Subject: Centring gripper for heavy round parts

Hello,

We build and rent out robot cells that load large lathes. We need a pneumatic three-jaw centric gripper for round blanks and finished parts. We would take about 150 a year. Our units go from site to site, see coolant and chips, and are set up by crews who don't know them. This is a premium product: a stopped lathe costs us more than a dearer gripper.

It must carry 80 kg and grip with 16 kN in total at 6 bar. Sites supply 2 to 8 bar. Each jaw moves 35 mm, in 1.3 s. The jaws must bear 8,000 N along the centre line, and any one jaw 400 Nm of tilting and 250 Nm of twisting about that line. We want two million grips between rebuilds, with only greasing in between, and new seals fitted with ordinary hand tools.

With the jaws open it must stay inside a 400 mm circle. Height is at most 165 mm and mass at most 35 kg, without fingers.

Our adapter has three M16 threads, equally spaced on a 260 mm circle, and two 12 mm dowels on the same circle, 105 degrees either side of one screw. Some adapters also feed air through the joint, 124 mm out towards that screw and 37 mm to each side, sealed by 8 x 1.5 O-rings. Otherwise hoses are G1/4, with G1/8 for purge air. Our fingers take two M16 screws 46 mm apart, with 22 mm centring sleeves.

We must know when it is open and when it is closed. Some cells use flush M8 proximity switches with 2 mm range, others drop-in cylinder switches for a 5/6.5 mm T-slot. Crews must be able to shift the M8 switch points from outside.

Our valve block traps the air if the supply fails, so the gripper need not hold by itself.

Regards

# The design

**1. What the grip has to do**

An 80 kg part weighs 785 N. At a finger friction of 0.1, 16,000 N of grip holds 1,600 N, twice the weight. Each jaw then presses with 5,333 N. The 400 Nm tilting limit allows that force 400 / 5.333 = 75 mm above the guide's ledges, which is 50 mm above the finger pads. At 8 bar only 31 mm above the pads remains. Structure and hooks are sized at 8 bar.

**2. One piston for all three jaws**

Three radial cylinders would each need 5,333 / 0.6 = 8,900 mm², a bore of 106 mm. With the 52 mm of jaw above them and 5 mm walls they stand 168 mm high, over the limit, and still need a linkage to centre the work. One piston on the centre line, pulling a three-armed wedge, moves all jaws together.

The wedge slopes at 45 degrees, so piston and jaws travel equally. A 2:1 slope would halve the piston force but double its travel, adding at least 35 mm to a 146 mm gripper. That is also too high.

**3. Bore between grip and fixing screws**

The jaws close as the piston sinks, so the ring face round the 50 mm stem does the gripping. With a 232 mm bore it measures 40,300 mm² and gives 24.2 kN at 6 bar. Friction of 0.1 in hooks and guides leaves 24.2 x (0.9/1.1 − 0.1) = 17.4 kN, before seals and jaw tilt take their share. A 220 mm bore would leave 15.5 kN. A larger one runs into the fixing holes: only 5.5 mm of wall stands there, and the gasket seat passes 1 mm away.

**4. Hooks that push and pull**

Each wedge arm ends in a sloping T-head, held in a sloping T-slot in its jaw. The head's outer face opens the jaw; the backs of its wings close it. Play of 0.035 mm on each face costs 0.07 x 1.41 = 0.1 mm at reversal, so the piston travels 35.1 mm.

With the jaws closed, only 12.5 mm of the head's 22.5 mm height is hooked. At 8 bar each hook carries 10.75 x 1.41 = 15.2 kN on two strips 4.9 mm wide and 17.7 mm long, a mean of 88 MPa. That calls for case-hardened 16MnCr5 in wedge and jaws, ground on the working faces. The roots have R2 behind the T-head and R1 in the jaw. I estimate up to 640 MPa there at 8 bar, against a fatigue limit near 850 MPa. This needs an endurance test.

**5. Guides that survive tilting**

Ground steel jaws run in T-slots in the body, 60 mm wide at the foot and 42 mm at the neck. Closed, each is guided over about 98 mm. Beside the grease pockets and undercuts, 4.7 mm of each ledge bears, so 400 Nm gives 6 x 400,000 / (9.4 x 98²) = 27 MPa at the end. The full 8,000 N on one jaw adds about 9 MPa. Hard-anodised 7075-T6 bears that. A steel body would weigh about 40 kg alone.

One nipple in each jaw's end feeds flanks, sole, ledges and hook. A stainless cover closes the wedge chamber, and purge air can enter it.

Closed jaws leave 31 mm of guide open outside them, where chips gather. A 10 mm POM wiper, held by two M6 screws on each jaw's end, pushes them out as the jaw opens. Metal there could trip the M8 switch; the screws stay 10 mm above it. The wiper runs 0.2 mm clear of the guide, so that it can warm and swell, and has holes for the grease gun's nozzle and the spindle's key.

**6. A thin floor for the cylinder**

The flange closes the bore from below. At 8 bar it carries 0.8 x 42,300 = 33.8 kN, or 2.8 kN for each of twelve M10 screws. Its middle is 9 mm thick and will bulge, by an estimated 0.5 mm, so the mounting face is relieved by 1 mm to stay off the adapter. A flat gasket seals the bore and both air passages across the joint.

The piston lands on the flange when closed and on the roof when open. In closing it hangs on one M16 screw: 32.3 kN / 157 mm² = 205 MPa. Without preload this swing of ±103 MPa would soon break it, as an M16 thread endures about ±46 MPa. Preload and tightening torque must be worked out before release. A POM ring guides the stem clear of the aluminium. The piston's PTFE ring has more play, so the stem leads.

**7. Switch points set from outside**

Under two jaws, a steel block passes 1.1 mm from an M8 switch. A spindle, turned from the jaw's end, shifts it by 0.8 mm a turn over about 20 mm. A clamping screw, reached with the jaws open, locks it. A saddle clamps each switch by its barrel. For the other cells, two magnets in the piston face T-slots in the barrel.

**8. Making 150 a year**

- Body: milled from billet, bore honed, then hard anodised. A casting would need nearly every face cut anyway, and pores could leak in the bore.
- Flange: 7075-T6 plate, milled and anodised.
- Piston: 7075-T6, turned, with milled magnet pockets, then anodised.
- Wedge and jaws: machined soft, case hardened and ground. The wheel needs run-outs at the jaw's neck and must blend into the hook roots.
- Cover: laser-cut 304 sheet, countersunk. Gasket: cut from NBR sheet.
- Spindles: turned 42CrMo4. Switch blocks: milled free-cutting steel. Sensor holders: milled 6061-T6. Wipers: milled POM.
- Bought: screws, dowels, pin, O-rings, guide rings, magnets, nipples, purge plug, and a pressure sensor with its tee.

**9. Air and leads**

Port A opens the jaws, port B closes them. A 35.1 mm stroke in 1.3 s moves about 1.1 litres a second, or 40 m/s in port A's 6 mm passage. In closing, port B's 5 mm cross drilling sees about 55 m/s. Hose-free openings in the mounting face stay shut by grub screws until needed; the user then plugs the G1/4 ports. M8 switch leads run down grooves under the jaws and out through the flange. There is no inner cable. Three blind stepped bores in the top and two M6 holes in each arm's end complete the body.

**10. Assembly and service**

1. Fit stem seal, guide ring and the cross drilling's grub screw in the body, and switch blocks, spindles and clamping screws in two jaws.
2. Slide in all three jaws and draw them out 49 mm.
3. Press the pin into the stem. Lower the wedge from above; it lands on the jaws' inner horns and draws them in.
4. Fit the face seal, then the piston with its seal, ring and magnets from below. Tighten its screw with threadlocker.
5. Lay in the gasket; fit the flange with its two grub screws, then dowels and screws.
6. Fit cover, sensor holders, nipples, wipers and plug. Tighten the wipers with the jaws closed and 0.2 mm shims between them and the guide's floor and flanks, then draw the shims out. Test leakage, force, stroke and switch points.

For a new piston seal or face seal, first vent the air trapped by the valve block; then the adapter, flange and piston come off with hexagon keys. The stem's seal, like a worn jaw, also needs the cover off and the wedge out; that is the price of a hook without loose joints.

**11. Check against the brief**

- Grip 16 kN at 6 bar: 17.4 kN before seals and tilt; to be tested. Above a friction of about 0.12 it falls short, so greasing is not optional.
- 80 kg: twice the weight held at 6 bar, if the grip test passes. At 2 bar a third of the force remains, too little for this load. Each gripper therefore comes with a pressure sensor and a G1/4 tee for the line between valve block and port B. Its manual requires the cell's control to bar the robot from lifting until the air there suits the part: 6 bar for 80 kg, less in proportion. Whether sites below 6 bar must lift 80 kg is to be asked of the buyer; they would need a pressure booster.
- 35 mm a jaw: 35.1 − 0.1 = 35.0 mm, with nothing spare. ISO 2768-m lets body and flange take 0.5 mm of it, so their heights need limits that cannot shorten it, or the piston more stroke. 1.3 s: to be tested.
- 8,000 N, 400 Nm, 250 Nm: the first two give moderate guide pressures; all three to be tested.
- Two million grips: to be tested, hook roots first. The O-rings slide 140 km in that time; if they wear out, piston and stem need lip seals.
- 400 mm circle: met, 378 mm with jaws open, wipers included. Height: met, 146 of 165 mm.
- 35 kg: booked at 30 kg; to be weighed.
- Adapter, air, finger and switch interfaces: met in size, with three 17 mm holes on 260 mm, 12 mm dowel holes at ±105 degrees, air at 124 and ±37 mm, G1/4, G1/8, M16 46 mm apart in 22 mm seats, M8 bores and 5/6.5 mm slots. The spacings of the dowel holes and of the sleeve seats still need close tolerances. Magnetic switching: to be tested.
- Switch points from outside: met. Seals with hand tools: met.
- New crews: not shown. Ports A and B look alike, and swapped hoses reverse the jaws; the body needs engraved letters.
- Coolant and chips: to be tested. Without wipers, crews would have to clean the open guides, which misses "only greasing". Each wiper's outer face travels from 141.5 + 10 = 151.5 mm to 151.5 + 35.1 = 186.6 mm from the centre, past the guide's end at 172.5 mm, so every opening sweeps the guide out. Coolant and chips finer than the 0.2 mm gap still pass. Larger chips can get under jaw 1 through its wiper's 4 mm key hole, which has no spindle behind it, and under any jaw whose M8 bore holds no switch. Before release these holes need push-in plugs, which the model still lacks; those in the bores must end below the guide's floor. What they do to the guides, and whether the wipers last two million grips, has to be tested.
- Loss of air: no holding force of its own, as agreed.
- Cost: not costed.

design.py (build123d, millimetres) builds the pieces and their assembly, and ends with product, the parts list, where each made piece names the folder of its shop programs. Its other words: bodies: what moves as one, the first standing still; joins: how the copies of a body hold; joints: a tree, each at 0 in the pose drawn; holds_by: the pair that keeps a setting, or hand, or load; flexible: thin and springy; stops: copies that meet at the end of a range; loops: pins that close a linkage; couples: gears, screws, belts and cables; cables: drawn only; order: each copy with the way it comes from, and how far; show: about six seconds of the product at work; stands: false if it is held, hung or bolted down; mounted: what a wall, door or bench holds; along: threaded on before the wire is fixed; part_of: the larger machine; carries: the load of its use; yearly: how many are made in a year; spec: the ratings, loads, sizes and flows of such a product; drives: what moves each axis; tools: tool points with their payload; tolerances: datums, sizes and fits that matter, by piece. Part 1 of 2:

FILE: design.py
"""Pneumatic three-jaw centric gripper, 345 across, 35 stroke a jaw, 16 kN at 6 bar.

A double-acting piston moves a three-armed wedge hook along the centre line. Its sloping T-heads drive three
base jaws in the T-slots of the body. Heights count from the mounting face; the jaws are drawn closed.
"""
from collections import namedtuple
from math import cos, pi, radians, sin, sqrt, tan

from build123d import *


# A tapped hole: major diameter, pitch, core drill, depth of the thread, depth of the drill's full diameter
Tapped = namedtuple("Tapped", "d pitch core thread drill")
DRILL_POINT = 140
LEAD_IN = 0.5
THREAD_LEAD_IN = 0.2

# Drive
STROKE = 35
PISTON_STROKE = STROKE + 0.1  # the hooks lose 0.1 at each reversal
WEDGE_ANGLE = 45
STROKE_SECONDS = 1.3
RATED_BAR, MOST_BAR = 6, 8
GRIP_NEWTONS = 16000
PAYLOAD_KG = 80
AXIAL_NEWTONS, TILT_NM, TWIST_NM = 8000, 400, 250
JAW_ANGLES = (270, 150, 30)
SHOULDER_ANGLES = (90, 210, 330)

# Body, outside
HEIGHT = 146
FLANGE_T = 10
BARREL_D = 300
HEAD_D, TOP_Z = 345, 142.5
HEAD_Z = 82
FLAT_R = 155
SHOULDER_Z = 103
WALL_APEX, WALL_ANGLE, WALL_BEND_R = 110, 15, 170
COVE_R, RIM_R = 10, 8
BOLT_R, BOLT_HOLE_D = 130, 17  # for three ISO 4762 M16 on the 260 bolt circle
BOLT_POCKET_W, BOLT_POCKET_Z = 26, 99
STAR_R, STAR_SEAT_D, STAR_SEAT_DEPTH, STAR_BORE_D = 92.5, 32.5, 5, 25
STAR_BORE_DEPTH = 35
STAR_VENT_D, STAR_VENT_Z = 4, 130  # from each of these bores through the shoulder's wall
GROOVE_R, GROOVE_W = 139, 10  # sensor groove under each jaw
GROOVE_END_Z = 58
SENSOR_BORE_D = 8.1  # for the barrel of an M8 proximity switch, whose face is set 0.6 under the guide's floor
SADDLE_W, SADDLE_Z = 12, 75.5  # window that lays the barrel open to its holder
MAGNET_ANGLES = (228, 312)  # a T-slot for a magnetic switch at each
SWITCH_SLOT_W, SWITCH_SLOT_H, SWITCH_MOUTH_W = 6.5, 3.5, 5  # the 5 / 6.5 T-slot of drop-in cylinder switches
SWITCH_SLOT_R, SWITCH_SLOT_END_Z = 145, 76
RIM_HOLE_Y, RIM_HOLE_Z, RIM_SPOT_X, RIM_SPOT_D = 45, 105, 165, 8
RIM_HOLE = Tapped(6, 1, 5, 10, 13)

# Guides
SLOT_W = 42
FOOT_SLOT_W, FLOOR_Z, FOOT_Z = 60, 94, 121
GUIDE_PLAY = 0.04  # on each ground face; the hard coat takes 0.015 of it
CHAMBER_D = 96
WELL_Z, WELL_W, WELL_END, WELL_CORNER_R, WELL_BLEND_R = 83, 36, 84, 11, 52  # the wedge sinks into it

# Cylinder
BORE_D, BORE_LEAD_IN = 232, 1  # honed to Ra 0.2, and 0.4 when coated; 5.5 of wall is left at the fixing holes
SPIGOT_Z = 17
PISTON_Z, PISTON_T = 11, 28  # underside and height of the piston's hub
ROOF_Z = PISTON_Z + PISTON_T + PISTON_STROKE
BOSS_D, BOSS_Z = 63, 67  # hangs from the roof and lengthens the stem's guide
STEM_BORE_D = 50.4  # clear of the stem, which runs in its guide ring alone
STEM_RING = (49, 3.5)
STEM_GROOVE_D, STEM_GROOVE_Z, STEM_GROOVE_W = 55.6, 68.8, 4.6
STEM_BAND_ID, STEM_BAND_OD, STEM_BAND_Z, STEM_BAND_W = 50.06, 53, 75.5, 5.6  # guide ring
BAND_ROOM = 0.1  # at each end of a guide ring
STEM_GROOVES = ((STEM_GROOVE_D, STEM_GROOVE_Z, STEM_GROOVE_W), (STEM_BAND_OD, STEM_BAND_Z - BAND_ROOM, STEM_BAND_W + 2 * BAND_ROOM))

# Air: port A (-x) leads under the piston and opens, port B (+x) leads over it and closes
PORT_X, PORT_Z, PORT_FACE_Y, PORT_SPOT_D = 37, 35, 141.5, 21
PORT = Tapped(13.157, 1.337, 11.8, 12, 19)  # G1/4, ISO 228
PASSAGE_D, PASSAGE_Y = 6, 124
CROSS_Z, CROSS_FACE_Y, CROSS_SPOT_D = 71.3, 143.5, 10  # opens into the bore above the piston's highest place
CROSS_HOLE = Tapped(6, 1, 5, 9, 36)
PURGE_Y, PURGE_Z, PURGE_FACE_X, PURGE_SPOT_D, PURGE_RISE = -14, 73.5, 147, 15, 12  # beside jaw 1; it rises over the roof
PURGE_PORT = Tapped(9.728, 0.907, 8.8, 8, 11)  # G1/8, ISO 228
PURGE_PASSAGE_D, PURGE_DEPTH = 6, 70

# Flange
SPIGOT_D, SPIGOT_ROOT_R = BORE_D - 0.3, 1  # it only leads the flange in, and leaves its place to the dowels
DISH_D, DISH_Z = 214, 16  # air room under the piston
HUB_ROOM_D, HUB_ROOM_Z, HUB_ROOM_R = 112, 10, 5  # for the piston's hub
RELIEF_D, RELIEF_DEPTH, RELIEF_ROOT_R = 240, 1, 0.5  # the middle bulges 0.5 at 8 bar and stays clear of the adapter
FEED_W, FEED_Z, FEED_END_Y = 8, 7, 90  # channel from passage A into the dish
BASE_PORT = Tapped(6, 1, 5, FLANGE_T, FLANGE_T)  # hose-free air ports
BASE_SEAL_D, BASE_SEAL_DEPTH = 11, 1.1  # recess for an O-ring 8 x 1.5 when they are used
FLANGE_SCREW_ANGLES = sorted((jaw + off) % 360 for jaw in JAW_ANGLES for off in (-32, -11, 11, 32))
FLANGE_SCREW_R, FLANGE_SCREW_L = 132, 30  # close enough that the thin flange stays on its gasket at 8 bar
FLANGE_HOLE_D, FLANGE_SINK_D, FLANGE_SCREW_SUNK = 11, 23, 0.3  # for ISO 10642 M10
FLANGE_THREAD = Tapped(10, 1.5, 8.5, 23, 28)
LOCATING_ANGLES, LOCATING_D = (195, 345), 12  # 12 H7 for the adapter's two dowels
DOWEL_ANGLES, DOWEL_D, DOWEL_L, DOWEL_Z = (225, 315), 8.01, 20, 0.5  # 8 m6; the first locates the flange on the body, the second clocks it
DOWEL_HOLE_DEPTH, DOWEL_PRESS_D, DOWEL_SLIP_D = 13, 7.98, 8.02  # tight in the body, a push fit in the flange
DOWEL_SLOT_W, DOWEL_SLOT_RUN = 8.08, 2  # in the flange, for the second; it takes up the scatter of their distance
GASKET_T, GASKET_SEAT_DEPTH = 2, 1.55  # squeezed 22 % when flange and body meet
GASKET_ID, GASKET_OD, GASKET_EAR_D, GASKET_ROOM = 234, 240, 28, 0.5
GASKET_EYE_D, GASKET_NOTCH_W = 18, 11  # room for the rubber to spread without choking the passages
GASKET_BLEND_R = 6

# Piston: heights from the underside of its hub. The hub's stress swings by 70 MPa with each grip at 6 bar
PISTON_D = BORE_D - 0.6
SKIRT_Z, SKIRT_TOP = SPIGOT_Z - PISTON_Z, 23
HUB_D, HUB_ROOT_D, HUB_ROOT_R = 80, 110, 10
CROWN_D, CROWN_ROOT_D = 120, 176  # the crown lands on the roof
RECESS_D, RECESS_Z, RECESS_R = 66, 20, 3  # for the roof's boss; its wall leans 45 degrees
STEM_SEAT_D, STEM_SEAT_Z, STEM_SEAT_R = 50, 16, 0.5
PISTON_RING = (223, 5)  # squeezed 12 %
PISTON_GROOVE_D, PISTON_GROOVE_Z, PISTON_GROOVE_W = 223.2, 8.5, 6
BAND_ID, BAND_OD, BAND_Z, BAND_W = 228.8, BORE_D - 0.2, 17, 4  # guide ring; its play lets the stem lead
PISTON_HOLE_D, PISTON_SINK_D, PISTON_SCREW_SUNK, PISTON_SCREW_L = 17, 34, 0.2, 40  # for ISO 10642 M16
PIN_R, PIN_D, PIN_L, PIN_PROUD = 20, 4, 10, 3  # turns the magnets to their slots
PIN_SLIP_D, PIN_SLIP_DEPTH = 4.2, 3.5
MAGNET_R, MAGNET_D, MAGNET_T, MAGNET_SEAT_D, MAGNET_SEAT_DEPTH = 99.5, 20, 10, 20.2, 10.2  # 3 mT in the T-slot

# Jaw: x from the gripper's centre line with the jaw closed, z from the guide's floor
JAW_W = SLOT_W - 2 * GUIDE_PLAY
FOOT_W = 59.4
FOOT_H = FOOT_Z - FLOOR_Z - GUIDE_PLAY
JAW_H = HEIGHT - FLOOR_Z
STEP_H = TOP_Z - FLOOR_Z - 0.3
JAW_START = 24  # of the step, and of the foot at its full width
HORN_START, HORN_W, HORN_H = 13, 40, 46  # the lips run on past the step, so that the wedge can land on them
PAD_START, JAW_END = 62, 141.5
FACET_Y, FACET_ANGLE = 15, 8
FINGER_XS = (79, 125)
SEAT_D, SEAT_DEPTH = 22, 6  # 22 H7 for the centring sleeves, which come loose and go in with the fingers
FINGER_THREAD = Tapped(16, 2, 14, 22, 27)  # M16 for the finger screws
END_HOLE_Y, END_HOLE_Z = 13, 15
END_HOLE = Tapped(6, 1, 5, 9, 12)
UNDERCUT_D, UNDERCUT_OFFSET = 2, 0.5  # run-out for the grinding wheel at the root of the neck

# Grease goes in with the jaw open: from the nipple in one end hole to the pockets in flanks, sole and ledges, then into the hook
GALLERY_DEPTH, RISER_X, RISER_D = 52, 91, 4
GREASE_XS, GREASE_Z, GREASE_H, GREASE_DEPTH, GREASE_R = (75, 120), 35, 6, 0.8, 20  # in the flanks
GREASE_Y, SOLE_XS, SOLE_BALL_D, LEDGE_XS, LEDGE_BALL_D = 26.5, (58, 120), 5, (48, 112), 3  # in sole and ledges
MANIFOLD_Y, MANIFOLD_BALL_D, MANIFOLD_DEPTH = 25, 8, 1.2  # across the sole
GREASE_HOLE_D, HOOK_FEED_DEPTH = 2.5, 20
NIPPLE_L, NIPPLE_SUNK = 6, 0.3

# Wedge hook: depths count square to the slope, from the floor of the jaw's sloping T-slot
HOOK_X = 71  # where that floor meets the guide's floor
HOOK_T, LIP_DEPTH = 10, 21.5
HOOK_W, WEB_W = 28, 14
HOOK_PLAY = 0.035  # on each face; pushing and pulling faces are ground in wedge and jaws
HOOK_ROOT_R, WEB_ROOT_R = 1, 2  # in the jaw's T-slot and behind the wedge's T-head; each grip bends these roots
HOOK_SIDE_PLAY, WEB_SIDE_PLAY, LIP_ROOM = HOOK_ROOT_R + 0.1, WEB_ROOT_R + 0.1, 0.5  # the edges run clear of the roots
HOOK_LEAD_IN = 1  # under the tip of each T-head
WEDGE_Z, WEDGE_H, WEDGE_END, WEDGE_BLEND_R = WELL_Z + 1, 22.5, 70, 66
STEM_D, STEM_ROOT_R = 49.96, 1
STEM_L = WEDGE_Z - PISTON_Z - STEM_SEAT_Z
STEM_LEAD_IN = (1, 2)  # across and along, to pass the seal
STEM_THREAD = Tapped(16, 2, 14, 30, 36)
FACE_RING = (24, 2.5)
FACE_GROOVE_W, FACE_GROOVE_DEPTH, FACE_GROOVE_R = 3.4, 1.9, 0.5  # in the stem's end
PIN_PRESS_D, PIN_HOLE_DEPTH = 3.98, 8  # ground, for a 4 m6 pin

# Cover
COVER_D, COVER_T, COVER_FLAT_R = 130, 3, 61
COVER_SCREW_R, COVER_SCREW_L = 55.5, 12
COVER_HOLE_D, COVER_SINK_D = 4.8, 9  # for ISO 10642 M4
COVER_THREAD = Tapped(4, 0.7, 3.3, 10.5, 13)

# Switch blocks and their spindles, in the jaw's coordinates
NOTCH_W, NOTCH_H = 10, 6  # the switch's track: but for a block's land, no metal is within 6.6 of its face
SPINDLE_Y, SPINDLE_Z = -10, 6
BLOCK_L, BLOCK_H, BLOCK_R = 10, 8, 3.2
BLOCK_PLAY = 0.06  # to the nest's walls and roof, which keep a block from rocking
BLOCK_Z = SPINDLE_Z - BLOCK_H / 2
NEST_X, NEST_Y, NEST_H, NEST_R = (98, 129.5), (-15, NOTCH_W / 2), BLOCK_Z + BLOCK_H + BLOCK_PLAY, 3.2
CHANNEL_END = 139  # the nest runs on over the track, for the tongue
SPINDLE_BORE_D, PILOT_BORE_D, PILOT_BORE_DEPTH = 6, 3.9, 4
SPINDLE_PLAY, PILOT_PLAY = 0.12, 0.2
SPINDLE_X = JAW_END - 0.3
SPINDLE_L, SPINDLE_HEAD_L, SPINDLE_PILOT_L = 46.5, 11.6, 4
SPINDLE_D, SPINDLE_PITCH = 5, 0.8
SPINDLE_RELIEF_D, SPINDLE_RELIEF_W = 3.8, 2
SPINDLE_NECK_D, SPINDLE_NECK_W = 4, 2.7  # the clamping screw's dog bears here, and keeps it captive when slackened
SPINDLE_KEY, SPINDLE_KEY_DEPTH, KEY_PILOT_D, KEY_PILOT_DEPTH = 2, 2.5, 1.95, 3.2
CLAMP_X, CLAMP_ENTRY_D, CLAMP_ENTRY_DEPTH, CLAMP_SCREW_L = 136.5, 4.2, 8, 10  # a key reaches it with the jaws open
DOG_D, DOG_L = 2.5, 2  # point of an ISO 4028 M4
CLAMP_THREAD = Tapped(4, 0.7, 3.3, 12, 13.2)
TONGUE_ROOM, TONGUE_ROOT_R = 0.2, 2.5
TONGUE_W = NOTCH_W - 2 * TONGUE_ROOM
LAND_L, LAND_H = 8, 1.5  # the face that the proximity switch sees, 1.1 away
BLOCK_CLOSED_X, BLOCK_OPEN_X = 121.5, GROOVE_R - STROKE
TONGUE_L, FLAG_END = 15.5, JAW_END - BLOCK_CLOSED_X
TONGUE_Z = NOTCH_H - BLOCK_Z

# Wiper on the jaw's end, which pushes chips out of the guide; plastic, as it covers the edge of the proximity switch's face when the jaw is closed
WIPER_T, WIPER_PLAY = 10, 0.2  # the play lets it warm and swell
WIPER_SCREWS, WIPER_SCREW_L = ((END_HOLE_Y, END_HOLE_Z), (-END_HOLE_Y, 38)), 12  # y and z on the jaw's end
WIPER_HOLE_D, WIPER_SINK_D, WIPER_SINK_DEPTH = 6.6, 11, 6.2  # for ISO 4762 M6
NIPPLE_WINDOW_D, KEY_WINDOW_D = 12, 4
FLAG_ROOM_W, FLAG_ROOM_H, FLAG_ROOM_R, FLAG_ROOM_DEPTH = 12, 7, 2, 2.5  # the closed block's flag can stand 1.75 out of the jaw

# Sensor holder, a saddle that its two screws draw onto the switch's barrel: x outward from the sensor's axis, z down from its top
HOLDER_END, HOLDER_W, HOLDER_H, HOLDER_R = 22, 38, 12, 2
HOLDER_BACK = BARREL_D / 2 - GROOVE_R
NOSE_W, NOSE_X, NOSE_RELIEF_D = SADDLE_W - 0.2, 0.8, 4.4
SADDLE_BITE = 0.6  # the seat meets the barrel before the holder meets the body
HOLDER_SCREW_Y, HOLDER_SCREW_L = 14, 16
HOLDER_HOLE_D, HOLDER_SINK_D, HOLDER_SINK_DEPTH = 4.5, 8, 4.4  # for ISO 4762 M4
HOLDER_THREAD = Tapped(4, 0.7, 3.3, 11, 13.5)
SENSED_ANGLES = JAW_ANGLES[1:]


def polar(radius, angle):
    return radius * cos(radians(angle)), radius * sin(radians(angle))


def point_length(d):
    return d / 2 / tan(radians(DRILL_POINT / 2))


def turned(profile):
    """A solid of revolution about z from its (radius, z) corners; a third number rounds the corner."""
    with BuildPart() as part:
        with BuildSketch(Plane.XZ) as section:
            with BuildLine():
                Polyline(*[corner[:2] for corner in profile], close=True)
            make_face()
            for r, z, radius in (corner for corner in profile if len(corner) == 3):
                fillet(section.vertices().sort_by_distance((r, z, 0))[0], radius)
        revolve(axis=Axis.Z)
    return part.part


def ball_track(d, start, end):
    """The room that a ball sweeps along x."""
    with BuildPart() as track:
        with BuildSketch(Plane.XZ):
            with Locations(((start + end) / 2, 0)):
                SlotCenterToCenter(end - start, d)
            split(bisect_by=Plane.XZ, keep=Keep.BOTTOM)
        revolve(axis=Axis.X)
    return track.part


def drilled(d, depth, lead_in=0.0):
    """The room of a blind hole that runs down from z = 0 and ends in the drill's point."""
    mouth = [(d / 2 + lead_in, 0), (d / 2, -lead_in)] if lead_in else [(d / 2, 0)]
    return turned([(0, 0), *mouth, (d / 2, -depth), (0, -depth - point_length(d))])


def tapped(hole):
    """The room of a tapped hole that runs down from z = 0."""
    r, core = hole.d / 2, hole.core / 2
    return turned([(0, 0), (r + THREAD_LEAD_IN, 0), (r, -THREAD_LEAD_IN), (r, -hole.thread), (core, -hole.thread),
                   (core, -hole.drill), (0, -hole.drill - point_length(hole.core))])


def around(angles, *places):
    """Each place, repeated at each angle about the centre line."""
    return [Rot(0, 0, angle) * place for angle in angles for place in places or [Pos()]]


def cut(room, places):
    """Takes a room out of the part in hand at each place."""
    add([place * room for place in places], mode=Mode.SUBTRACT)


FROM_X, FROM_Y, FROM_MINUS_Y, FROM_BELOW = Rot(0, 90, 0), Rot(-90, 0, 0), Rot(90, 0, 0), Rot(180, 0, 0)
PURGE_PLACE = Pos(PURGE_FACE_X, PURGE_Y, PURGE_Z) * Rot(0, 90 + PURGE_RISE, 0)
UP = (Align.CENTER, Align.CENTER, Align.MIN)
DOWN = (Align.CENTER, Align.CENTER, Align.MAX)


def spot_face(d):
    """The room over a spot face at z = 0."""
    return turned([(0, 0), (d / 2, 0), (d / 2, d / 2), (0, d / 2)])


def head_outline():
    with BuildSketch() as outline:
        Circle(HEAD_D / 2)
        with PolarLocations(FLAT_R, 3, SHOULDER_ANGLES[0]):
            Rectangle(HEAD_D, HEAD_D, align=(Align.MIN, Align.CENTER), mode=Mode.SUBTRACT)
    return outline.sketch


def shoulder_outline():
    """What is lowered between two arms, about +x."""
    half = HEAD_D / 3
    x = WALL_APEX + half * tan(radians(WALL_ANGLE))
    with BuildSketch() as outline:
        Polygon((WALL_APEX, 0), (x, -half), (HEAD_D, -half), (HEAD_D, half), (x, half), align=None)
        fillet(outline.vertices().sort_by(Axis.X)[0], WALL_BEND_R)
    return outline.sketch


def three_arms(width, end, blend, corner=0.0):
    """A star with one arm along each jaw."""
    with BuildSketch() as outline:
        with PolarLocations(0, 3, JAW_ANGLES[0]):
            Rectangle(end, width, align=(Align.MIN, Align.CENTER))
        fillet(outline.vertices().sort_by_distance((0, 0, 0))[:3], blend)
        if corner:
            fillet(outline.vertices().sort_by_distance((0, 0, 0))[-6:], corner)
    return outline.sketch


def sensor_groove():
    """A round-bottomed groove about +x, with a round upper end."""
    run = BARREL_D / 2 - GROOVE_R + 1
    with BuildPart() as groove:
        with BuildSketch():
            with Locations((GROOVE_R + run / 2, 0)):
                SlotCenterToCenter(run, GROOVE_W)
        extrude(amount=GROOVE_END_Z)
        with BuildSketch(Plane.XY.offset(GROOVE_END_Z)):
            with Locations((GROOVE_R + run / 2, 0)):
                SlotCenterToCenter(run, GROOVE_W)
            split(bisect_by=Plane.XZ, keep=Keep.BOTTOM)
        revolve(axis=Axis((0, 0, GROOVE_END_Z), (1, 0, 0)), revolution_arc=180)
    return groove.part


def upright_slot(r, width, low, high, depth):
    """A round-ended upright slot about +x, from its floor at r outward."""
    with BuildPart() as slot:
        with BuildSketch(Plane.YZ.offset(r)):
            with Locations((0, (low + high) / 2)):
                SlotCenterToCenter(high - low, width, rotation=90)
        extrude(amount=depth)
    return slot.part


def slope_plane(z):
    """Square to the run of a hook that lies along +x: x across it, y the depth from the T-slot's floor."""
    a = radians(WEDGE_ANGLE)
    return Plane(origin=(HOOK_X, 0, z), x_dir=(0, 1, 0), z_dir=(-sin(a), 0, cos(a)))


def make_body():
    with BuildPart() as body:
        # Head, with three lowered shoulders between the arms
        extrude(Plane.XY.offset(HEAD_Z) * head_outline(), amount=TOP_Z - HEAD_Z)
        for place in around(SHOULDER_ANGLES, Pos(0, 0, SHOULDER_Z)):
            extrude(place * shoulder_outline(), amount=TOP_Z - SHOULDER_Z, mode=Mode.SUBTRACT)
        for z, radius in ((SHOULDER_Z, COVE_R), (TOP_Z, RIM_R)):
            level = body.edges().filter_by_position(Axis.Z, z - 0.01, z + 0.01)
            fillet(level.filter_by(lambda edge: (edge @ 0.5 - Vector(0, 0, z)).length < FLAT_R - 1), radius)

        # Barrel, gasket seat, cylinder bore, and the stem's bore with its grooves for seal and guide ring
        with Locations((0, 0, FLANGE_T)):
            Cylinder(BARREL_D / 2, HEAD_Z - FLANGE_T, align=UP)
        extrude(Plane.XY.offset(FLANGE_T) * gasket_outline(GASKET_ROOM), amount=GASKET_SEAT_DEPTH, mode=Mode.SUBTRACT)
        bore, boss, stem, mouth = BORE_D / 2, BOSS_D / 2, STEM_BORE_D / 2, FLANGE_T + GASKET_SEAT_DEPTH
        add(turned([(0, mouth), (bore + BORE_LEAD_IN, mouth), (bore, mouth + BORE_LEAD_IN * sqrt(3)), (bore, ROOF_Z),
                    (boss, ROOF_Z), (boss, BOSS_Z), (stem + LEAD_IN, BOSS_Z), (stem, BOSS_Z + LEAD_IN),
                    (stem, WELL_Z - LEAD_IN), (stem + LEAD_IN, WELL_Z), (0, WELL_Z)]), mode=Mode.SUBTRACT)
        for d, z, width in STEM_GROOVES:
            with Locations((0, 0, z)):
                Cylinder(d / 2, width, align=UP, mode=Mode.SUBTRACT)

        # T-slots, wedge chamber and the well under it
        with BuildSketch(*[Plane(place * Plane.YZ.location) for place in around(JAW_ANGLES, Pos(0, 0, FLOOR_Z))]):
            Rectangle(FOOT_SLOT_W, FOOT_Z - FLOOR_Z, align=(Align.CENTER, Align.MIN))
            Rectangle(SLOT_W, JAW_H, align=(Align.CENTER, Align.MIN))
        extrude(amount=HEAD_D, mode=Mode.SUBTRACT)
        with Locations((0, 0, FLOOR_Z)):
            Cylinder(CHAMBER_D / 2, JAW_H, align=UP, mode=Mode.SUBTRACT)
        extrude(Plane.XY.offset(WELL_Z) * three_arms(WELL_W, WELL_END, WELL_BLEND_R, WELL_CORNER_R),
                amount=FLOOR_Z - WELL_Z, mode=Mode.SUBTRACT)

        # Fixing holes in their open pockets
        with BuildSketch(Plane.XY.offset(BOLT_POCKET_Z)):
            with PolarLocations(FLAT_R, 3, SHOULDER_ANGLES[0]):
                SlotCenterToCenter(2 * (FLAT_R - BOLT_R), BOLT_POCKET_W)
        extrude(amount=TOP_Z - BOLT_POCKET_Z, mode=Mode.SUBTRACT)
        cut(drilled(BOLT_HOLE_D, BOLT_POCKET_Z, LEAD_IN), around(SHOULDER_ANGLES, Pos(BOLT_R, 0, BOLT_POCKET_Z)))

        # Stepped bores and cover screws in the top
        seat = STAR_SEAT_D / 2
        cut(turned([(0, 0), (seat + LEAD_IN, 0), (seat, -LEAD_IN), (seat, -STAR_SEAT_DEPTH), (0, -STAR_SEAT_DEPTH)]),
            around(SHOULDER_ANGLES, Pos(STAR_R, 0, TOP_Z)))
        cut(drilled(STAR_BORE_D, STAR_BORE_DEPTH - STAR_SEAT_DEPTH, LEAD_IN),
            around(SHOULDER_ANGLES, Pos(STAR_R, 0, TOP_Z - STAR_SEAT_DEPTH)))
        cut(drilled(STAR_VENT_D, BOLT_R - STAR_R), around(SHOULDER_ANGLES, Pos(BOLT_R, 0, STAR_VENT_Z) * FROM_X))
        cut(tapped(COVER_THREAD), around(SHOULDER_ANGLES, Pos(COVER_SCREW_R, 0, TOP_Z)))

        # At the end of each arm: sensor groove, sensor bore and tapped holes
        cut(sensor_groove(), around(JAW_ANGLES))
        with Locations(*around(JAW_ANGLES, Pos(GROOVE_R, 0, GROOVE_END_Z))):
            Cylinder(SENSOR_BORE_D / 2, FLOOR_Z - GROOVE_END_Z, align=UP, mode=Mode.SUBTRACT)
        cut(upright_slot(GROOVE_R, SADDLE_W, GROOVE_END_Z, SADDLE_Z, HOLDER_END), around(SENSED_ANGLES))
        rim = around(JAW_ANGLES, *[Pos(RIM_SPOT_X, side * RIM_HOLE_Y, RIM_HOLE_Z) * FROM_X for side in (1, -1)])
        cut(spot_face(RIM_SPOT_D), rim)
        cut(tapped(RIM_HOLE), rim)
        cut(tapped(HOLDER_THREAD), around(SENSED_ANGLES, *[
            Pos(BARREL_D / 2, side * HOLDER_SCREW_Y, SADDLE_Z - HOLDER_H / 2) * FROM_X for side in (1, -1)]))

        # T-slots for magnetic switches
        for width, depth in ((SWITCH_SLOT_W, SWITCH_SLOT_H), (SWITCH_MOUTH_W, BARREL_D / 2 - SWITCH_SLOT_R)):
            cut(upright_slot(SWITCH_SLOT_R, width, 0, SWITCH_SLOT_END_Z, depth), around(MAGNET_ANGLES))

        # Flange screws and dowels
        cut(tapped(FLANGE_THREAD), around(FLANGE_SCREW_ANGLES, Pos(FLANGE_SCREW_R, 0, FLANGE_T) * FROM_BELOW))
        cut(drilled(DOWEL_PRESS_D, DOWEL_HOLE_DEPTH, LEAD_IN), around(DOWEL_ANGLES, Pos(BOLT_R, 0, FLANGE_T) * FROM_BELOW))

        # Ports A and B, their upright passages, and B's way into the top of the bore
        ports = [Pos(side * PORT_X, PORT_FACE_Y, PORT_Z) * FROM_Y for side in (-1, 1)]
        cut(spot_face(PORT_SPOT_D), ports)
        cut(tapped(PORT), ports)
        for x, z in ((-PORT_X, PORT_Z), (PORT_X, CROSS_Z)):
            cut(drilled(PASSAGE_D, z - FLANGE_T), [Pos(x, PASSAGE_Y, FLANGE_T) * FROM_BELOW])
        cross = [Pos(PORT_X, CROSS_FACE_Y, CROSS_Z) * FROM_Y]
        cut(spot_face(CROSS_SPOT_D), cross)
        cut(tapped(CROSS_HOLE), cross)

        # Purge port, which leads into the well
        purge = around(JAW_ANGLES[:1], PURGE_PLACE)
        cut(spot_face(PURGE_SPOT_D), purge)
        cut(tapped(PURGE_PORT), purge)
        cut(drilled(PURGE_PASSAGE_D, PURGE_DEPTH), purge)
    return body.part


def jaw_outline():
    facet_x = JAW_END - (FOOT_W / 2 - FACET_Y) * tan(radians(FACET_ANGLE))
    with BuildSketch() as outline:
        side = [(JAW_END, FACET_Y), (facet_x, FOOT_W / 2), (JAW_START, FOOT_W / 2), (HORN_START, HORN_W / 2)]
        Polygon(*side, *[(x, -y) for x, y in reversed(side)], align=None)
    return outline.sketch


def pad_outline():
    with BuildSketch() as outline:
        add(jaw_outline())
        with Locations((PAD_START, 0)):
            Rectangle(JAW_END, JAW_W, align=(Align.MIN, Align.CENTER), mode=Mode.INTERSECT)
    return outline.sketch


def nest_outline():
    with BuildSketch() as outline:
        with Locations((NEST_X[0], NEST_Y[0])):
            RectangleRounded(NEST_X[1] - NEST_X[0], NEST_Y[1] - NEST_Y[0], NEST_R, align=Align.MIN)
    return outline.sketch


def channel_outline():
    with BuildSketch() as outline:
        with Locations((CHANNEL_END, 0)):
            RectangleRounded(2 * (CHANNEL_END - NEST_X[1]), NOTCH_W, NEST_R, align=(Align.MAX, Align.CENTER))
    return outline.sketch


def ledge_pocket(side):
    """The inner end of the axis of a ledge's grease pocket."""
    return LEDGE_XS[0], side * GREASE_Y, FOOT_H - GREASE_DEPTH + LEDGE_BALL_D / 2


def make_jaw():
    with BuildPart() as jaw:
        # T-section with a faceted end, and a tapered nose that leads it into its guide; inboard of the raised pad it runs under the cover
        with BuildSketch(Plane.YZ):
            with Locations((0, GUIDE_PLAY)):
                Rectangle(FOOT_W, FOOT_H - GUIDE_PLAY, align=(Align.CENTER, Align.MIN))
                Rectangle(JAW_W, STEP_H - GUIDE_PLAY, align=(Align.CENTER, Align.MIN))
            with Locations(*[(side * (JAW_W / 2 + UNDERCUT_OFFSET), FOOT_H + UNDERCUT_OFFSET) for side in (1, -1)]):
                Circle(UNDERCUT_D / 2, mode=Mode.SUBTRACT)
        extrude(amount=JAW_END)
        extrude(jaw_outline(), amount=JAW_H, mode=Mode.INTERSECT)
        extrude(Plane.XY.offset(STEP_H) * pad_outline(), amount=JAW_H - STEP_H)
        chamfer(jaw.faces().sort_by(Axis.Z)[-1].edges(), LEAD_IN)
        with Locations((JAW_START, 0, HORN_H)):
            Box(JAW_START, FOOT_W, JAW_H, align=(Align.MAX, Align.CENTER, Align.MIN), mode=Mode.SUBTRACT)

        # Sloping inner end, with the T-slot for the wedge's hook
        with BuildSketch(slope_plane(0)):
            RectangleRounded(HOOK_W + 2 * HOOK_SIDE_PLAY, HOOK_T, HOOK_ROOT_R, align=(Align.CENTER, Align.MIN))
            Rectangle(WEB_W + 2 * WEB_SIDE_PLAY, LIP_DEPTH, align=(Align.CENTER, Align.MIN))
            with Locations((0, LIP_DEPTH)):
                Rectangle(2 * FOOT_W, JAW_H, align=(Align.CENTER, Align.MIN))
        extrude(amount=JAW_END, both=True, mode=Mode.SUBTRACT)

        # Sleeve seats and M16 threads for the finger
        seat = SEAT_D / 2
        cut(turned([(0, 0), (seat + LEAD_IN, 0), (seat, -LEAD_IN), (seat, -SEAT_DEPTH), (0, -SEAT_DEPTH)]),
            [Pos(x, 0, JAW_H) for x in FINGER_XS])
        cut(tapped(FINGER_THREAD), [Pos(x, 0, JAW_H - SEAT_DEPTH) for x in FINGER_XS])
        cut(tapped(END_HOLE), [Pos(JAW_END, y, z) * FROM_X for y, z in (*WIPER_SCREWS, (-END_HOLE_Y, END_HOLE_Z))])

        # Grease pockets in both flanks, the sole and both ledges
        with BuildSketch(Plane.XY.offset(GREASE_Z)):
            with Locations(*[(sum(GREASE_XS) / 2, side * (JAW_W / 2 - GREASE_DEPTH + GREASE_R)) for side in (1, -1)]):
                SlotCenterToCenter(GREASE_XS[1] - GREASE_XS[0], 2 * GREASE_R)
        extrude(amount=GREASE_H, mode=Mode.SUBTRACT)
        cut(ball_track(SOLE_BALL_D, *SOLE_XS), [Pos(0, side * GREASE_Y, GREASE_DEPTH - SOLE_BALL_D / 2) for side in (1, -1)])
        cut(ball_track(MANIFOLD_BALL_D, -MANIFOLD_Y, MANIFOLD_Y), [Pos(RISER_X, 0, MANIFOLD_DEPTH - MANIFOLD_BALL_D / 2) * Rot(0, 0, 90)])
        cut(ball_track(LEDGE_BALL_D, 0, LEDGE_XS[1] - LEDGE_XS[0]), [Pos(ledge_pocket(side)) for side in (1, -1)])

        # Their drillings: gallery, riser, across the neck, through the foot, and from each ledge into the hook
        cut(drilled(END_HOLE.core, GALLERY_DEPTH), [Pos(JAW_END, -END_HOLE_Y, END_HOLE_Z) * FROM_X])
        cut(drilled(RISER_D, GREASE_Z + GREASE_H / 2), [Pos(RISER_X, -END_HOLE_Y, 0) * FROM_BELOW])
        cut(drilled(RISER_D, SLOT_W), [Pos(RISER_X, -SLOT_W / 2, GREASE_Z + GREASE_H / 2) * FROM_MINUS_Y])
        cut(drilled(GREASE_HOLE_D, FOOT_H + 1), [Pos(RISER_X, side * GREASE_Y, 0) * FROM_BELOW for side in (1, -1)])
        cut(drilled(GREASE_HOLE_D, HOOK_FEED_DEPTH), [Pos(ledge_pocket(side)) * Rot(-side * 45, 0, 0) for side in (1, -1)])

        # Nest for a switch block, notch over the sensor's track, bores for spindle and clamping screw
        for outline in (nest_outline(), channel_outline()):
            extrude(outline, amount=NEST_H, mode=Mode.SUBTRACT)
        with Locations((JAW_END, 0, 0)):
            Box(2 * (JAW_END - NEST_X[1] + NEST_R), NOTCH_W, NOTCH_H, align=UP, mode=Mode.SUBTRACT)
        cut(drilled(SPINDLE_BORE_D, JAW_END - NEST_X[1] + NEST_R, THREAD_LEAD_IN), [Pos(JAW_END, SPINDLE_Y, SPINDLE_Z) * FROM_X])
        cut(drilled(PILOT_BORE_D, PILOT_BORE_DEPTH + 1), [Pos(NEST_X[0] + 1, SPINDLE_Y, SPINDLE_Z) * FROM_X])
        side = Pos(CLAMP_X, -FOOT_W / 2, SPINDLE_Z) * FROM_MINUS_Y
        cut(drilled(CLAMP_ENTRY_D, CLAMP_ENTRY_DEPTH), [side])
        cut(tapped(CLAMP_THREAD), [side * Pos(0, 0, -CLAMP_ENTRY_DEPTH)])
    return jaw.part


def make_wiper():
    """x = 0 is the face that lies on the jaw's end; z counts from the guide's floor."""
    with BuildPart() as wiper:
        # The guide's section, with a lead-in for the way back into the guide and run-outs for the cutter
        with BuildSketch(Plane.YZ):
            with Locations((0, WIPER_PLAY)):
                Rectangle(FOOT_SLOT_W - 2 * WIPER_PLAY, FOOT_Z - FLOOR_Z - 2 * WIPER_PLAY, align=(Align.CENTER, Align.MIN))
                Rectangle(SLOT_W - 2 * WIPER_PLAY, STEP_H - WIPER_PLAY, align=(Align.CENTER, Align.MIN))
        extrude(amount=WIPER_T)
        chamfer(wiper.faces().sort_by(Axis.X)[0].edges(), LEAD_IN)
        cut(drilled(UNDERCUT_D, WIPER_T), [
            Pos(WIPER_T, side * (SLOT_W / 2 - WIPER_PLAY), FOOT_Z - FLOOR_Z - WIPER_PLAY) * FROM_X for side in (1, -1)])
        # Room for the switch block's flag, ways to nipple and spindle, and screw holes
        with BuildSketch(Plane.YZ):
            RectangleRounded(FLAG_ROOM_W, 2 * FLAG_ROOM_H, FLAG_ROOM_R)
        extrude(amount=FLAG_ROOM_DEPTH, mode=Mode.SUBTRACT)
        cut(drilled(NIPPLE_WINDOW_D, WIPER_T), [Pos(WIPER_T, -END_HOLE_Y, END_HOLE_Z) * FROM_X])
        cut(drilled(KEY_WINDOW_D, WIPER_T), [Pos(WIPER_T, SPINDLE_Y, SPINDLE_Z) * FROM_X])
        with Locations(*[Pos(WIPER_T, y, z) * FROM_X for y, z in WIPER_SCREWS]):
            CounterBoreHole(WIPER_HOLE_D / 2, WIPER_SINK_D / 2, WIPER_SINK_DEPTH)
    return wiper.part


def make_wedge():
    """z = 0 is the underside of the arms; the stem points down."""
    with BuildPart() as wedge:
        extrude(three_arms(HOOK_W, WEDGE_END, WEDGE_BLEND_R), amount=WEDGE_H)
        # Each arm: a sloping face, and a groove in each flank that leaves a T-head
        for place in around(JAW_ANGLES):
            with BuildSketch(Plane(place * slope_plane(FLOOR_Z - WEDGE_Z).location)):
                with Locations((0, HOOK_PLAY)):
                    Rectangle(2 * HOOK_W, WEDGE_H, align=(Align.CENTER, Align.MAX))
                with Locations(*[(side * WEB_W, HOOK_T - HOOK_PLAY) for side in (1, -1)]):
                    RectangleRounded(WEB_W, LIP_DEPTH + LIP_ROOM - HOOK_T + HOOK_PLAY, WEB_ROOT_R, align=(Align.CENTER, Align.MIN))
            extrude(amount=WEDGE_END, both=True, mode=Mode.SUBTRACT)
        with BuildSketch(*[Plane(place * Plane.YZ.location) for place in around(JAW_ANGLES, Pos(WEDGE_END, 0, 0))]):
            with Locations(*[(side * HOOK_W / 2, 0) for side in (1, -1)]):
                RegularPolygon(HOOK_LEAD_IN, 4)
        extrude(amount=-HOOK_T, mode=Mode.SUBTRACT)
        # Stem; in its end the groove for the face seal, the thread and the pin's hole
        stem, groove = STEM_D / 2, (sum(FACE_RING) - FACE_GROOVE_W) / 2
        end, floor, root = -STEM_L, FACE_GROOVE_DEPTH - STEM_L, stem + STEM_ROOT_R + 0.1
        add(turned([(0, 1), (root, 1), (root, 0), (stem, 0, STEM_ROOT_R), (stem, end + STEM_LEAD_IN[1]), (stem - STEM_LEAD_IN[0], end),
                    (groove + FACE_GROOVE_W, end), (groove + FACE_GROOVE_W, floor, FACE_GROOVE_R), (groove, floor, FACE_GROOVE_R),
                    (groove, end), (0, end)]))
        cut(tapped(STEM_THREAD), [Pos(0, 0, end) * FROM_BELOW])
        cut(drilled(PIN_PRESS_D, PIN_HOLE_DEPTH, THREAD_LEAD_IN), [Pos(0, PIN_R, end) * FROM_BELOW])
    return wedge.part


def make_piston():
    rim, seat, recess = PISTON_D / 2, STEM_SEAT_D / 2, RECESS_D / 2
    hole, sink = PISTON_HOLE_D / 2, PISTON_SINK_D / 2
    with BuildPart() as piston:
        # Countersink, hub, skirt, crown, recess and the seat for the stem
        add(turned([(hole, sink - hole), (sink, 0), (HUB_D / 2, 0), (HUB_ROOT_D / 2, SKIRT_Z, HUB_ROOT_R),
                    (rim - LEAD_IN, SKIRT_Z), (rim, SKIRT_Z + LEAD_IN), (rim, SKIRT_TOP - LEAD_IN), (rim - LEAD_IN, SKIRT_TOP),
                    (CROWN_ROOT_D / 2, SKIRT_TOP), (CROWN_D / 2, PISTON_T), (recess + PISTON_T - RECESS_Z, PISTON_T),
                    (recess, RECESS_Z, RECESS_R), (seat + LEAD_IN, RECESS_Z), (seat, RECESS_Z - LEAD_IN),
                    (seat, STEM_SEAT_Z, STEM_SEAT_R), (hole, STEM_SEAT_Z)]))
        # Grooves for seal and guide ring
        with BuildSketch(Plane.XZ):
            with Locations((PISTON_GROOVE_D / 2, PISTON_GROOVE_Z)):
                Rectangle(PISTON_T, PISTON_GROOVE_W, align=Align.MIN)
            with Locations((BAND_ID / 2, BAND_Z - BAND_ROOM)):
                Rectangle(PISTON_T, BAND_W + 2 * BAND_ROOM, align=Align.MIN)
        revolve(axis=Axis.Z, mode=Mode.SUBTRACT)
        cut(drilled(PIN_SLIP_D, PIN_SLIP_DEPTH), [Pos(0, PIN_R, STEM_SEAT_Z)])
        with Locations(*around(MAGNET_ANGLES, Pos(MAGNET_R, 0, SKIRT_TOP))):
            Cylinder(MAGNET_SEAT_D / 2, MAGNET_SEAT_DEPTH, align=DOWN, mode=Mode.SUBTRACT)
    return piston.part


def gasket_outline(room=0.0):
    """A disc with an ear round each air passage."""
    with BuildSketch() as outline:
        Circle(GASKET_OD / 2 + room)
        with Locations(*[(side * PORT_X, PASSAGE_Y) for side in (1, -1)]):
            Circle(GASKET_EAR_D / 2 + room)
        roots = outline.vertices().filter_by(lambda v: v.Y > PORT_X and abs(Vector(v).length - GASKET_OD / 2 - room) < 0.01)
        fillet(roots, GASKET_BLEND_R - room)
    return outline.sketch


def feed_outline(width=FEED_W):
    """The channel from passage A to the dish."""
    with BuildSketch() as outline:
        with Locations((-PORT_X, (PASSAGE_Y + FEED_END_Y) / 2)):
            SlotCenterToCenter(PASSAGE_Y - FEED_END_Y, width, rotation=90)
    return outline.sketch


def dowel_slot_outline():
    """The second dowel's slot, which points at the first dowel."""
    with BuildSketch() as outline:
        with Locations(polar(BOLT_R, DOWEL_ANGLES[1])):
            SlotCenterToCenter(DOWEL_SLOT_RUN, DOWEL_SLOT_W, rotation=sum(DOWEL_ANGLES) / 2 - 90)
    return outline.sketch


def make_flange():
    rim, spigot, relief = BARREL_D / 2, SPIGOT_D / 2, RELIEF_D / 2
    with BuildPart() as flange:
        # Relieved mounting face, rim, spigot, dish and the room for the piston's hub; then the feed channel
        add(turned([(0, RELIEF_DEPTH), (relief, RELIEF_DEPTH, RELIEF_ROOT_R), (relief, 0), (rim - LEAD_IN, 0), (rim, LEAD_IN),
                    (rim, FLANGE_T - LEAD_IN), (rim - LEAD_IN, FLANGE_T), (spigot, FLANGE_T, SPIGOT_ROOT_R),
                    (spigot, SPIGOT_Z - LEAD_IN), (spigot - LEAD_IN, SPIGOT_Z), (DISH_D / 2, SPIGOT_Z), (DISH_D / 2, DISH_Z),
                    (HUB_ROOM_D / 2, DISH_Z), (HUB_ROOM_D / 2, HUB_ROOM_Z, HUB_ROOM_R), (0, HUB_ROOM_Z)]))
        extrude(Plane.XY.offset(FEED_Z) * feed_outline(), amount=SPIGOT_Z, mode=Mode.SUBTRACT)
        cut(sensor_groove(), around(JAW_ANGLES))
        # Holes, from the mounting face
        with Locations(*around(FLANGE_SCREW_ANGLES, Pos(FLANGE_SCREW_R, 0, 0) * FROM_BELOW)):
            CounterSinkHole(FLANGE_HOLE_D / 2, FLANGE_SINK_D / 2, counter_sink_angle=90)
        for angles, d in ((SHOULDER_ANGLES, BOLT_HOLE_D), (LOCATING_ANGLES, LOCATING_D), (DOWEL_ANGLES[:1], DOWEL_SLIP_D)):
            with Locations(*around(angles, Pos(BOLT_R, 0, 0) * FROM_BELOW)):
                CounterSinkHole(d / 2, d / 2 + LEAD_IN, counter_sink_angle=90)
        with Locations(*[Pos(side * PORT_X, PASSAGE_Y, 0) * FROM_BELOW for side in (1, -1)]):
            CounterBoreHole(BASE_PORT.d / 2, BASE_SEAL_D / 2, BASE_SEAL_DEPTH)
        # Slot for the second dowel, with its lead-in
        extrude(dowel_slot_outline(), amount=FLANGE_T, mode=Mode.SUBTRACT)
        chamfer(flange.edges(Select.LAST).group_by(Axis.Z)[0], LEAD_IN)
    return flange.part


def gasket_window():
    with BuildSketch() as outline:
        Circle(GASKET_ID / 2)
        add(feed_outline(GASKET_NOTCH_W))
        with Locations((-PORT_X, PASSAGE_Y)):
            Circle(GASKET_EYE_D / 2)
    return outline.sketch


def make_gasket():
    with BuildPart() as gasket:
        with BuildSketch():
            add(gasket_outline())
            add(gasket_window(), mode=Mode.SUBTRACT)
            with Locations((PORT_X, PASSAGE_Y)):
                Circle(GASKET_EYE_D / 2, mode=Mode.SUBTRACT)
        extrude(amount=GASKET_T)
    return gasket.part


def cover_outline():
    with BuildSketch() as outline:
        Circle(COVER_D / 2)
        with PolarLocations(COVER_FLAT_R, 3, JAW_ANGLES[0]):
            Rectangle(COVER_D, COVER_D, align=(Align.MIN, Align.CENTER), mode=Mode.SUBTRACT)
    return outline.sketch


def make_cover():
    with BuildPart() as cover:
        extrude(cover_outline(), amount=COVER_T)
        with Locations(*around(SHOULDER_ANGLES, Pos(COVER_SCREW_R, 0, COVER_T))):
            CounterSinkHole(COVER_HOLE_D / 2, COVER_SINK_D / 2, counter_sink_angle=90)
    return cover.part


def make_spindle():
    """z = 0 is the face with the key socket; the thread points down."""
    head, pilot = (SPINDLE_BORE_D - SPINDLE_PLAY) / 2, (PILOT_BORE_D - PILOT_PLAY) / 2
    thread, thread_end = SPINDLE_D / 2, SPINDLE_PILOT_L - SPINDLE_L
    with BuildPart() as spindle:
        add(turned([(0, 0), (head - THREAD_LEAD_IN, 0), (head, -THREAD_LEAD_IN), (head, -SPINDLE_HEAD_L),
                    (thread, -SPINDLE_HEAD_L), (thread, thread_end + thread - pilot), (pilot, thread_end),
                    (pilot, THREAD_LEAD_IN - SPINDLE_L), (pilot - THREAD_LEAD_IN, -SPINDLE_L), (0, -SPINDLE_L)]))
        with BuildSketch(Plane.XZ):
            with Locations((SPINDLE_NECK_D / 2, CLAMP_X - SPINDLE_X)):
                Rectangle(head, SPINDLE_NECK_W, align=(Align.MIN, Align.CENTER))
            with Locations((SPINDLE_RELIEF_D / 2, -SPINDLE_HEAD_L)):
                Rectangle(head, SPINDLE_RELIEF_W, align=(Align.MIN, Align.MAX))
        revolve(axis=Axis.Z, mode=Mode.SUBTRACT)
        with BuildSketch():
            RegularPolygon(SPINDLE_KEY / 2, 6, major_radius=False)
        extrude(amount=-SPINDLE_KEY_DEPTH, mode=Mode.SUBTRACT)
        cut(drilled(KEY_PILOT_D, KEY_PILOT_DEPTH), [Pos()])
    return spindle.part


def block_outline():
    with BuildSketch() as outline:
        with Locations((0, sum(NEST_Y) / 2)):
            RectangleRounded(BLOCK_L, NEST_Y[1] - NEST_Y[0] - 2 * BLOCK_PLAY, BLOCK_R)
    return outline.sketch


def tongue_outline(flag=False):
    """The block with the tongue that runs along the track, and with the flag at its end."""
    with BuildSketch() as outline:
        add(block_outline())
        Rectangle(FLAG_END if flag else TONGUE_L, TONGUE_W, align=(Align.MIN, Align.CENTER))
        if not flag:
            fillet(outline.vertices().sort_by(Axis.X)[-2:], BLOCK_R)
        fillet(outline.vertices().sort_by_distance((BLOCK_L / 2, -TONGUE_W / 2, 0))[0], TONGUE_ROOT_R)
    return outline.sketch


def switch_block(top, sole, land_end):
    """The nut on the spindle; z = 0 is its sole, and the land stands out below it."""
    with BuildPart() as block:
        extrude(top, amount=BLOCK_H)
        extrude(sole, amount=TONGUE_Z - TONGUE_ROOM)
        with BuildSketch():
            add(sole)
            with Locations((land_end, 0)):
                Rectangle(LAND_L, TONGUE_W, align=(Align.MAX, Align.CENTER), mode=Mode.INTERSECT)
        extrude(amount=-LAND_H)
        with Locations(Pos(0, SPINDLE_Y, BLOCK_H / 2) * FROM_X):
            Hole(SPINDLE_D / 2)
    return block.part


def make_closed_block():
    with BuildPart() as block:
        add(switch_block(tongue_outline(), tongue_outline(flag=True), FLAG_END))
        # Behind the flag, nut and tongue bridge the track
        with Locations((FLAG_END - LAND_L, 0, 0)):
            Box(FLAG_END, NOTCH_W, TONGUE_Z, align=(Align.MAX, Align.CENTER, Align.MIN), mode=Mode.SUBTRACT)
    return block.part


def make_open_block():
    return switch_block(block_outline(), block_outline(), LAND_L / 2)


def holder_outline():
    """A bar that lies on the barrel, with a nose that reaches through the window and ends in the switch's seat."""
    with BuildSketch() as outline:
        RectangleRounded(HOLDER_END, HOLDER_W, HOLDER_R, align=(Align.MIN, Align.CENTER))
        with Locations((-GROOVE_R, 0)):
            Circle(BARREL_D / 2, mode=Mode.SUBTRACT)
        with Locations(*[(HOLDER_BACK / 2, side * (NOSE_W + NOSE_RELIEF_D) / 2) for side in (1, -1)]):
            SlotCenterToCenter(HOLDER_BACK, NOSE_RELIEF_D, mode=Mode.SUBTRACT)
        with Locations((NOSE_X, 0)):
            Rectangle(HOLDER_BACK, NOSE_W, align=(Align.MIN, Align.CENTER))
        with Locations((-SADDLE_BITE, 0)):
            Circle(SENSOR_BORE_D / 2, mode=Mode.SUBTRACT)
    return outline.sketch


def make_holder():
    with BuildPart() as holder:
        extrude(holder_outline(), amount=-HOLDER_H)
        with Locations(*[Pos(HOLDER_END, side * HOLDER_SCREW_Y, -HOLDER_H / 2) * FROM_X for side in (1, -1)]):
            CounterBoreHole(HOLDER_HOLE_D / 2, HOLDER_SINK_D / 2, HOLDER_SINK_DEPTH)
    return holder.part


def socket_screw(d, length, head, key, top=0.0):
    """A screw with a hexagon socket in its top face; head is its (radius, z) outline down to the shank."""
    with BuildPart() as screw:
        add(turned([(0, top), *head, (d / 2, d / 10 - length), (0.4 * d, -length), (0, -length)]))
        with BuildSketch(Plane.XY.offset(top)):
            RegularPolygon(key / 2, 6, major_radius=False)
        extrude(amount=-0.75 * key, mode=Mode.SUBTRACT)
    return screw.part


def make_countersunk_screw(d, length, head_d, key):
    return socket_screw(d, length, [(head_d / 2, 0), (d / 2, (d - head_d) / 2)], key)


def make_cap_screw(d, length, head_d, key):
    return socket_screw(d, length, [(0.45 * head_d, d), (head_d / 2, 0.9 * d), (head_d / 2, 0), (d / 2, 0)], key, top=d)


def make_grub_screw(d, length):
    return socket_screw(d, length, [(d / 2, 0)], d / 2)


def make_dog_point_screw(d, length):
    with BuildPart() as screw:
        add(make_grub_screw(d, length - DOG_L))
        with Locations((0, 0, -length)):
            Cylinder(DOG_D / 2, DOG_L, align=UP)
    return screw.part


def make_pin(d, length, edge, pull_thread=0):
    with BuildPart() as pin:
        Cylinder(d / 2, length, align=UP)
        chamfer(pin.edges().filter_by(GeomType.CIRCLE), edge)
        if pull_thread:
            cut(drilled(pull_thread, d), [FROM_BELOW])
    return pin.part


def make_o_ring(bore, cord):
    with BuildPart() as ring:
        Torus((bore + cord) / 2, cord / 2)
    return ring.part


def make_guide_ring(bore, d, width, slit=2):
    with BuildPart() as ring:
        Cylinder(d / 2, width, align=UP)
        Hole(bore / 2)
        Box(d, slit, width, align=(Align.MIN, Align.CENTER, Align.MIN), mode=Mode.SUBTRACT)
    return ring.part


def make_grease_nipple(funnel_d=5, ball_d=2, slot=0.8):
    r, throat = END_HOLE.d / 2, (ball_d - funnel_d) / 2
    with BuildPart() as nipple:
        add(turned([(0, throat), (ball_d / 2, throat), (funnel_d / 2, 0), (r, 0), (r, r / 5 - NIPPLE_L), (0.8 * r, -NIPPLE_L), (0, -NIPPLE_L)]))
        Box(END_HOLE.d + 1, slot, slot, align=DOWN, mode=Mode.SUBTRACT)
    return nipple.part


def make_protective_plug(rim_d=13, length=7, wall=0.8):
    r = PURGE_PORT.d / 2
    return turned([(rim_d / 2, wall), (rim_d / 2, 0), (r, 0), (r, wall - length), (r - wall / 2, -length), (0, -length),
                   (0, wall - length), (r - wall, wall - length), (r - wall, wall)])

if __name__ == "__main__":
    jaw, wiper, spindle, holder = make_jaw(), make_wiper(), make_spindle(), make_holder()
    cover_screw = make_countersunk_screw(COVER_THREAD.d, COVER_SCREW_L, 8.96, 2.5)
    flange_screw = make_countersunk_screw(FLANGE_THREAD.d, FLANGE_SCREW_L, 22.4, 6)
    piston_screw = make_countersunk_screw(STEM_THREAD.d, PISTON_SCREW_L, 33.6, 10)
    holder_screw = make_cap_screw(HOLDER_THREAD.d, HOLDER_SCREW_L, 7, 3)
    wiper_screw = make_cap_screw(END_HOLE.d, WIPER_SCREW_L, 10, 5)
    clamping_screw = make_dog_point_screw(CLAMP_THREAD.d, CLAMP_SCREW_L)
    nipple = make_grease_nipple()
    port_screw = make_grub_screw(BASE_PORT.d, 6)
    dowel = make_pin(DOWEL_D, DOWEL_L, 0.8, pull_thread=5)
    magnet = make_pin(MAGNET_D, MAGNET_T, 0.15)

    guides = around(JAW_ANGLES, Pos(0, 0, FLOOR_Z))
    holders = around(SENSED_ANGLES, Pos(GROOVE_R, 0, SADDLE_Z))
    stem_end = WEDGE_Z - STEM_L
    magnet_z = PISTON_Z + SKIRT_TOP - MAGNET_SEAT_DEPTH

    assembly = Compound(children=[
        Pos() * make_body(),  # Body-1
        Pos() * make_flange(),  # Flange-1
        Pos(0, 0, FLANGE_T) * make_gasket(),  # Gasket-1
        Pos(0, 0, TOP_Z) * make_cover(),  # Cover-1
        Pos(0, 0, PISTON_Z) * make_piston(),  # Piston-1
        Pos(0, 0, WEDGE_Z) * make_wedge(),  # Wedge-1
        *[guide * jaw for guide in guides],  # Base jaw
        guides[1] * Pos(BLOCK_CLOSED_X, 0, BLOCK_Z) * make_closed_block(),  # Switch block closed-1
        guides[2] * Pos(BLOCK_OPEN_X, 0, BLOCK_Z) * make_open_block(),  # Switch block open-1
        *[guide * Pos(SPINDLE_X, SPINDLE_Y, SPINDLE_Z) * FROM_X * spindle for guide in guides[1:]],  # Adjusting spindle
        *[guide * Pos(CLAMP_X, SPINDLE_Y - SPINDLE_NECK_D / 2 - CLAMP_SCREW_L, SPINDLE_Z) * FROM_MINUS_Y * clamping_screw
          for guide in guides[1:]],  # Clamping screw
        *[place * holder for place in holders],  # Sensor holder
        *[place * Pos(HOLDER_END - HOLDER_SINK_DEPTH, side * HOLDER_SCREW_Y, -HOLDER_H / 2) * FROM_X * holder_screw
          for place in holders for side in (1, -1)],  # Holder screw
        *[guide * Pos(JAW_END - NIPPLE_SUNK, -END_HOLE_Y, END_HOLE_Z) * FROM_X * nipple for guide in guides],  # Grease nipple
        *[guide * Pos(JAW_END, 0, 0) * wiper for guide in guides],  # Wiper
        *[guide * Pos(JAW_END + WIPER_T - WIPER_SINK_DEPTH, y, z) * FROM_X * wiper_screw
          for guide in guides for y, z in WIPER_SCREWS],  # Wiper screw
        Pos(0, 0, PISTON_Z + PISTON_SCREW_SUNK) * FROM_BELOW * piston_screw,  # Piston screw-1
        Pos(0, PIN_R, stem_end - PIN_PROUD) * make_pin(PIN_D, PIN_L, 0.4),  # Piston pin-1
        *[place * magnet for place in around(MAGNET_ANGLES, Pos(MAGNET_R, 0, magnet_z))],  # Magnet
        Pos(0, 0, PISTON_Z + PISTON_GROOVE_Z + PISTON_GROOVE_W / 2) * make_o_ring(*PISTON_RING),  # Piston seal-1
        Pos(0, 0, PISTON_Z + BAND_Z) * make_guide_ring(BAND_ID, BAND_OD, BAND_W),  # Guide ring-1
        Pos(0, 0, STEM_BAND_Z) * make_guide_ring(STEM_BAND_ID, STEM_BAND_OD, STEM_BAND_W),  # Stem guide ring-1
        Pos(0, 0, STEM_GROOVE_Z + STEM_GROOVE_W / 2) * make_o_ring(*STEM_RING),  # Stem seal-1
        Pos(0, 0, stem_end + FACE_GROOVE_DEPTH / 2) * make_o_ring(*FACE_RING),  # Face seal-1
        *[place * FROM_BELOW * flange_screw
          for place in around(FLANGE_SCREW_ANGLES, Pos(FLANGE_SCREW_R, 0, FLANGE_SCREW_SUNK))],  # Flange screw
        *[place * dowel for place in around(DOWEL_ANGLES, Pos(BOLT_R, 0, DOWEL_Z))],  # Pull dowel
        *[place * cover_screw for place in around(SHOULDER_ANGLES, Pos(COVER_SCREW_R, 0, TOP_Z + COVER_T))],  # Cover screw
        *[Pos(side * PORT_X, PASSAGE_Y, 0.3) * FROM_BELOW * port_screw for side in (-1, 1)],  # Base port screw
        Pos(PORT_X, CROSS_FACE_Y, CROSS_Z) * FROM_Y * port_screw,  # Passage screw-1
        Rot(0, 0, JAW_ANGLES[0]) * PURGE_PLACE * make_protective_plug(),  # Protective plug-1
    ])


def copies(name, *numbers):
    return [f"{name}-{n}" for n in numbers]


def at_jaw(n, x, y=0.0, z=0.0):
    """A point or direction, given as if jaw n pointed along +x."""
    return [round(v, 6) for v in Vector(x, y, z).rotate(Axis.Z, JAW_ANGLES[n - 1])]


def put(names, way, travel, **more):
    return {"put": names, "from": way, "travel": travel, **more}


ABOVE, BELOW = [0, 0, 1], [0, 0, -1]
JAWS = (1, 2, 3)
PAD_MIDDLE = sum(FINGER_XS) / 2
RING_AREA = pi / 4 * (BORE_D ** 2 - STEM_D ** 2)
# With the jaws drawn out so far (2 more or less will do), the wedge sinks past their steps, its stem enters the guide ring,
# and its T-heads land on the horns; from there on it draws all three jaws in with it
HOOKING = WEDGE_END - JAW_START + 3
# For each switch point: its name, the number of its spindle, its jaw, where its block is set, and its outermost place
SWITCHES = (("closed", 1, 2, BLOCK_CLOSED_X, NEST_X[1] - BLOCK_L / 2 - TONGUE_ROOT_R / 2),
            ("open", 2, 3, BLOCK_OPEN_X, NEST_X[1] - BLOCK_L / 2))
BLOCK_INNERMOST = NEST_X[0] + BLOCK_L / 2
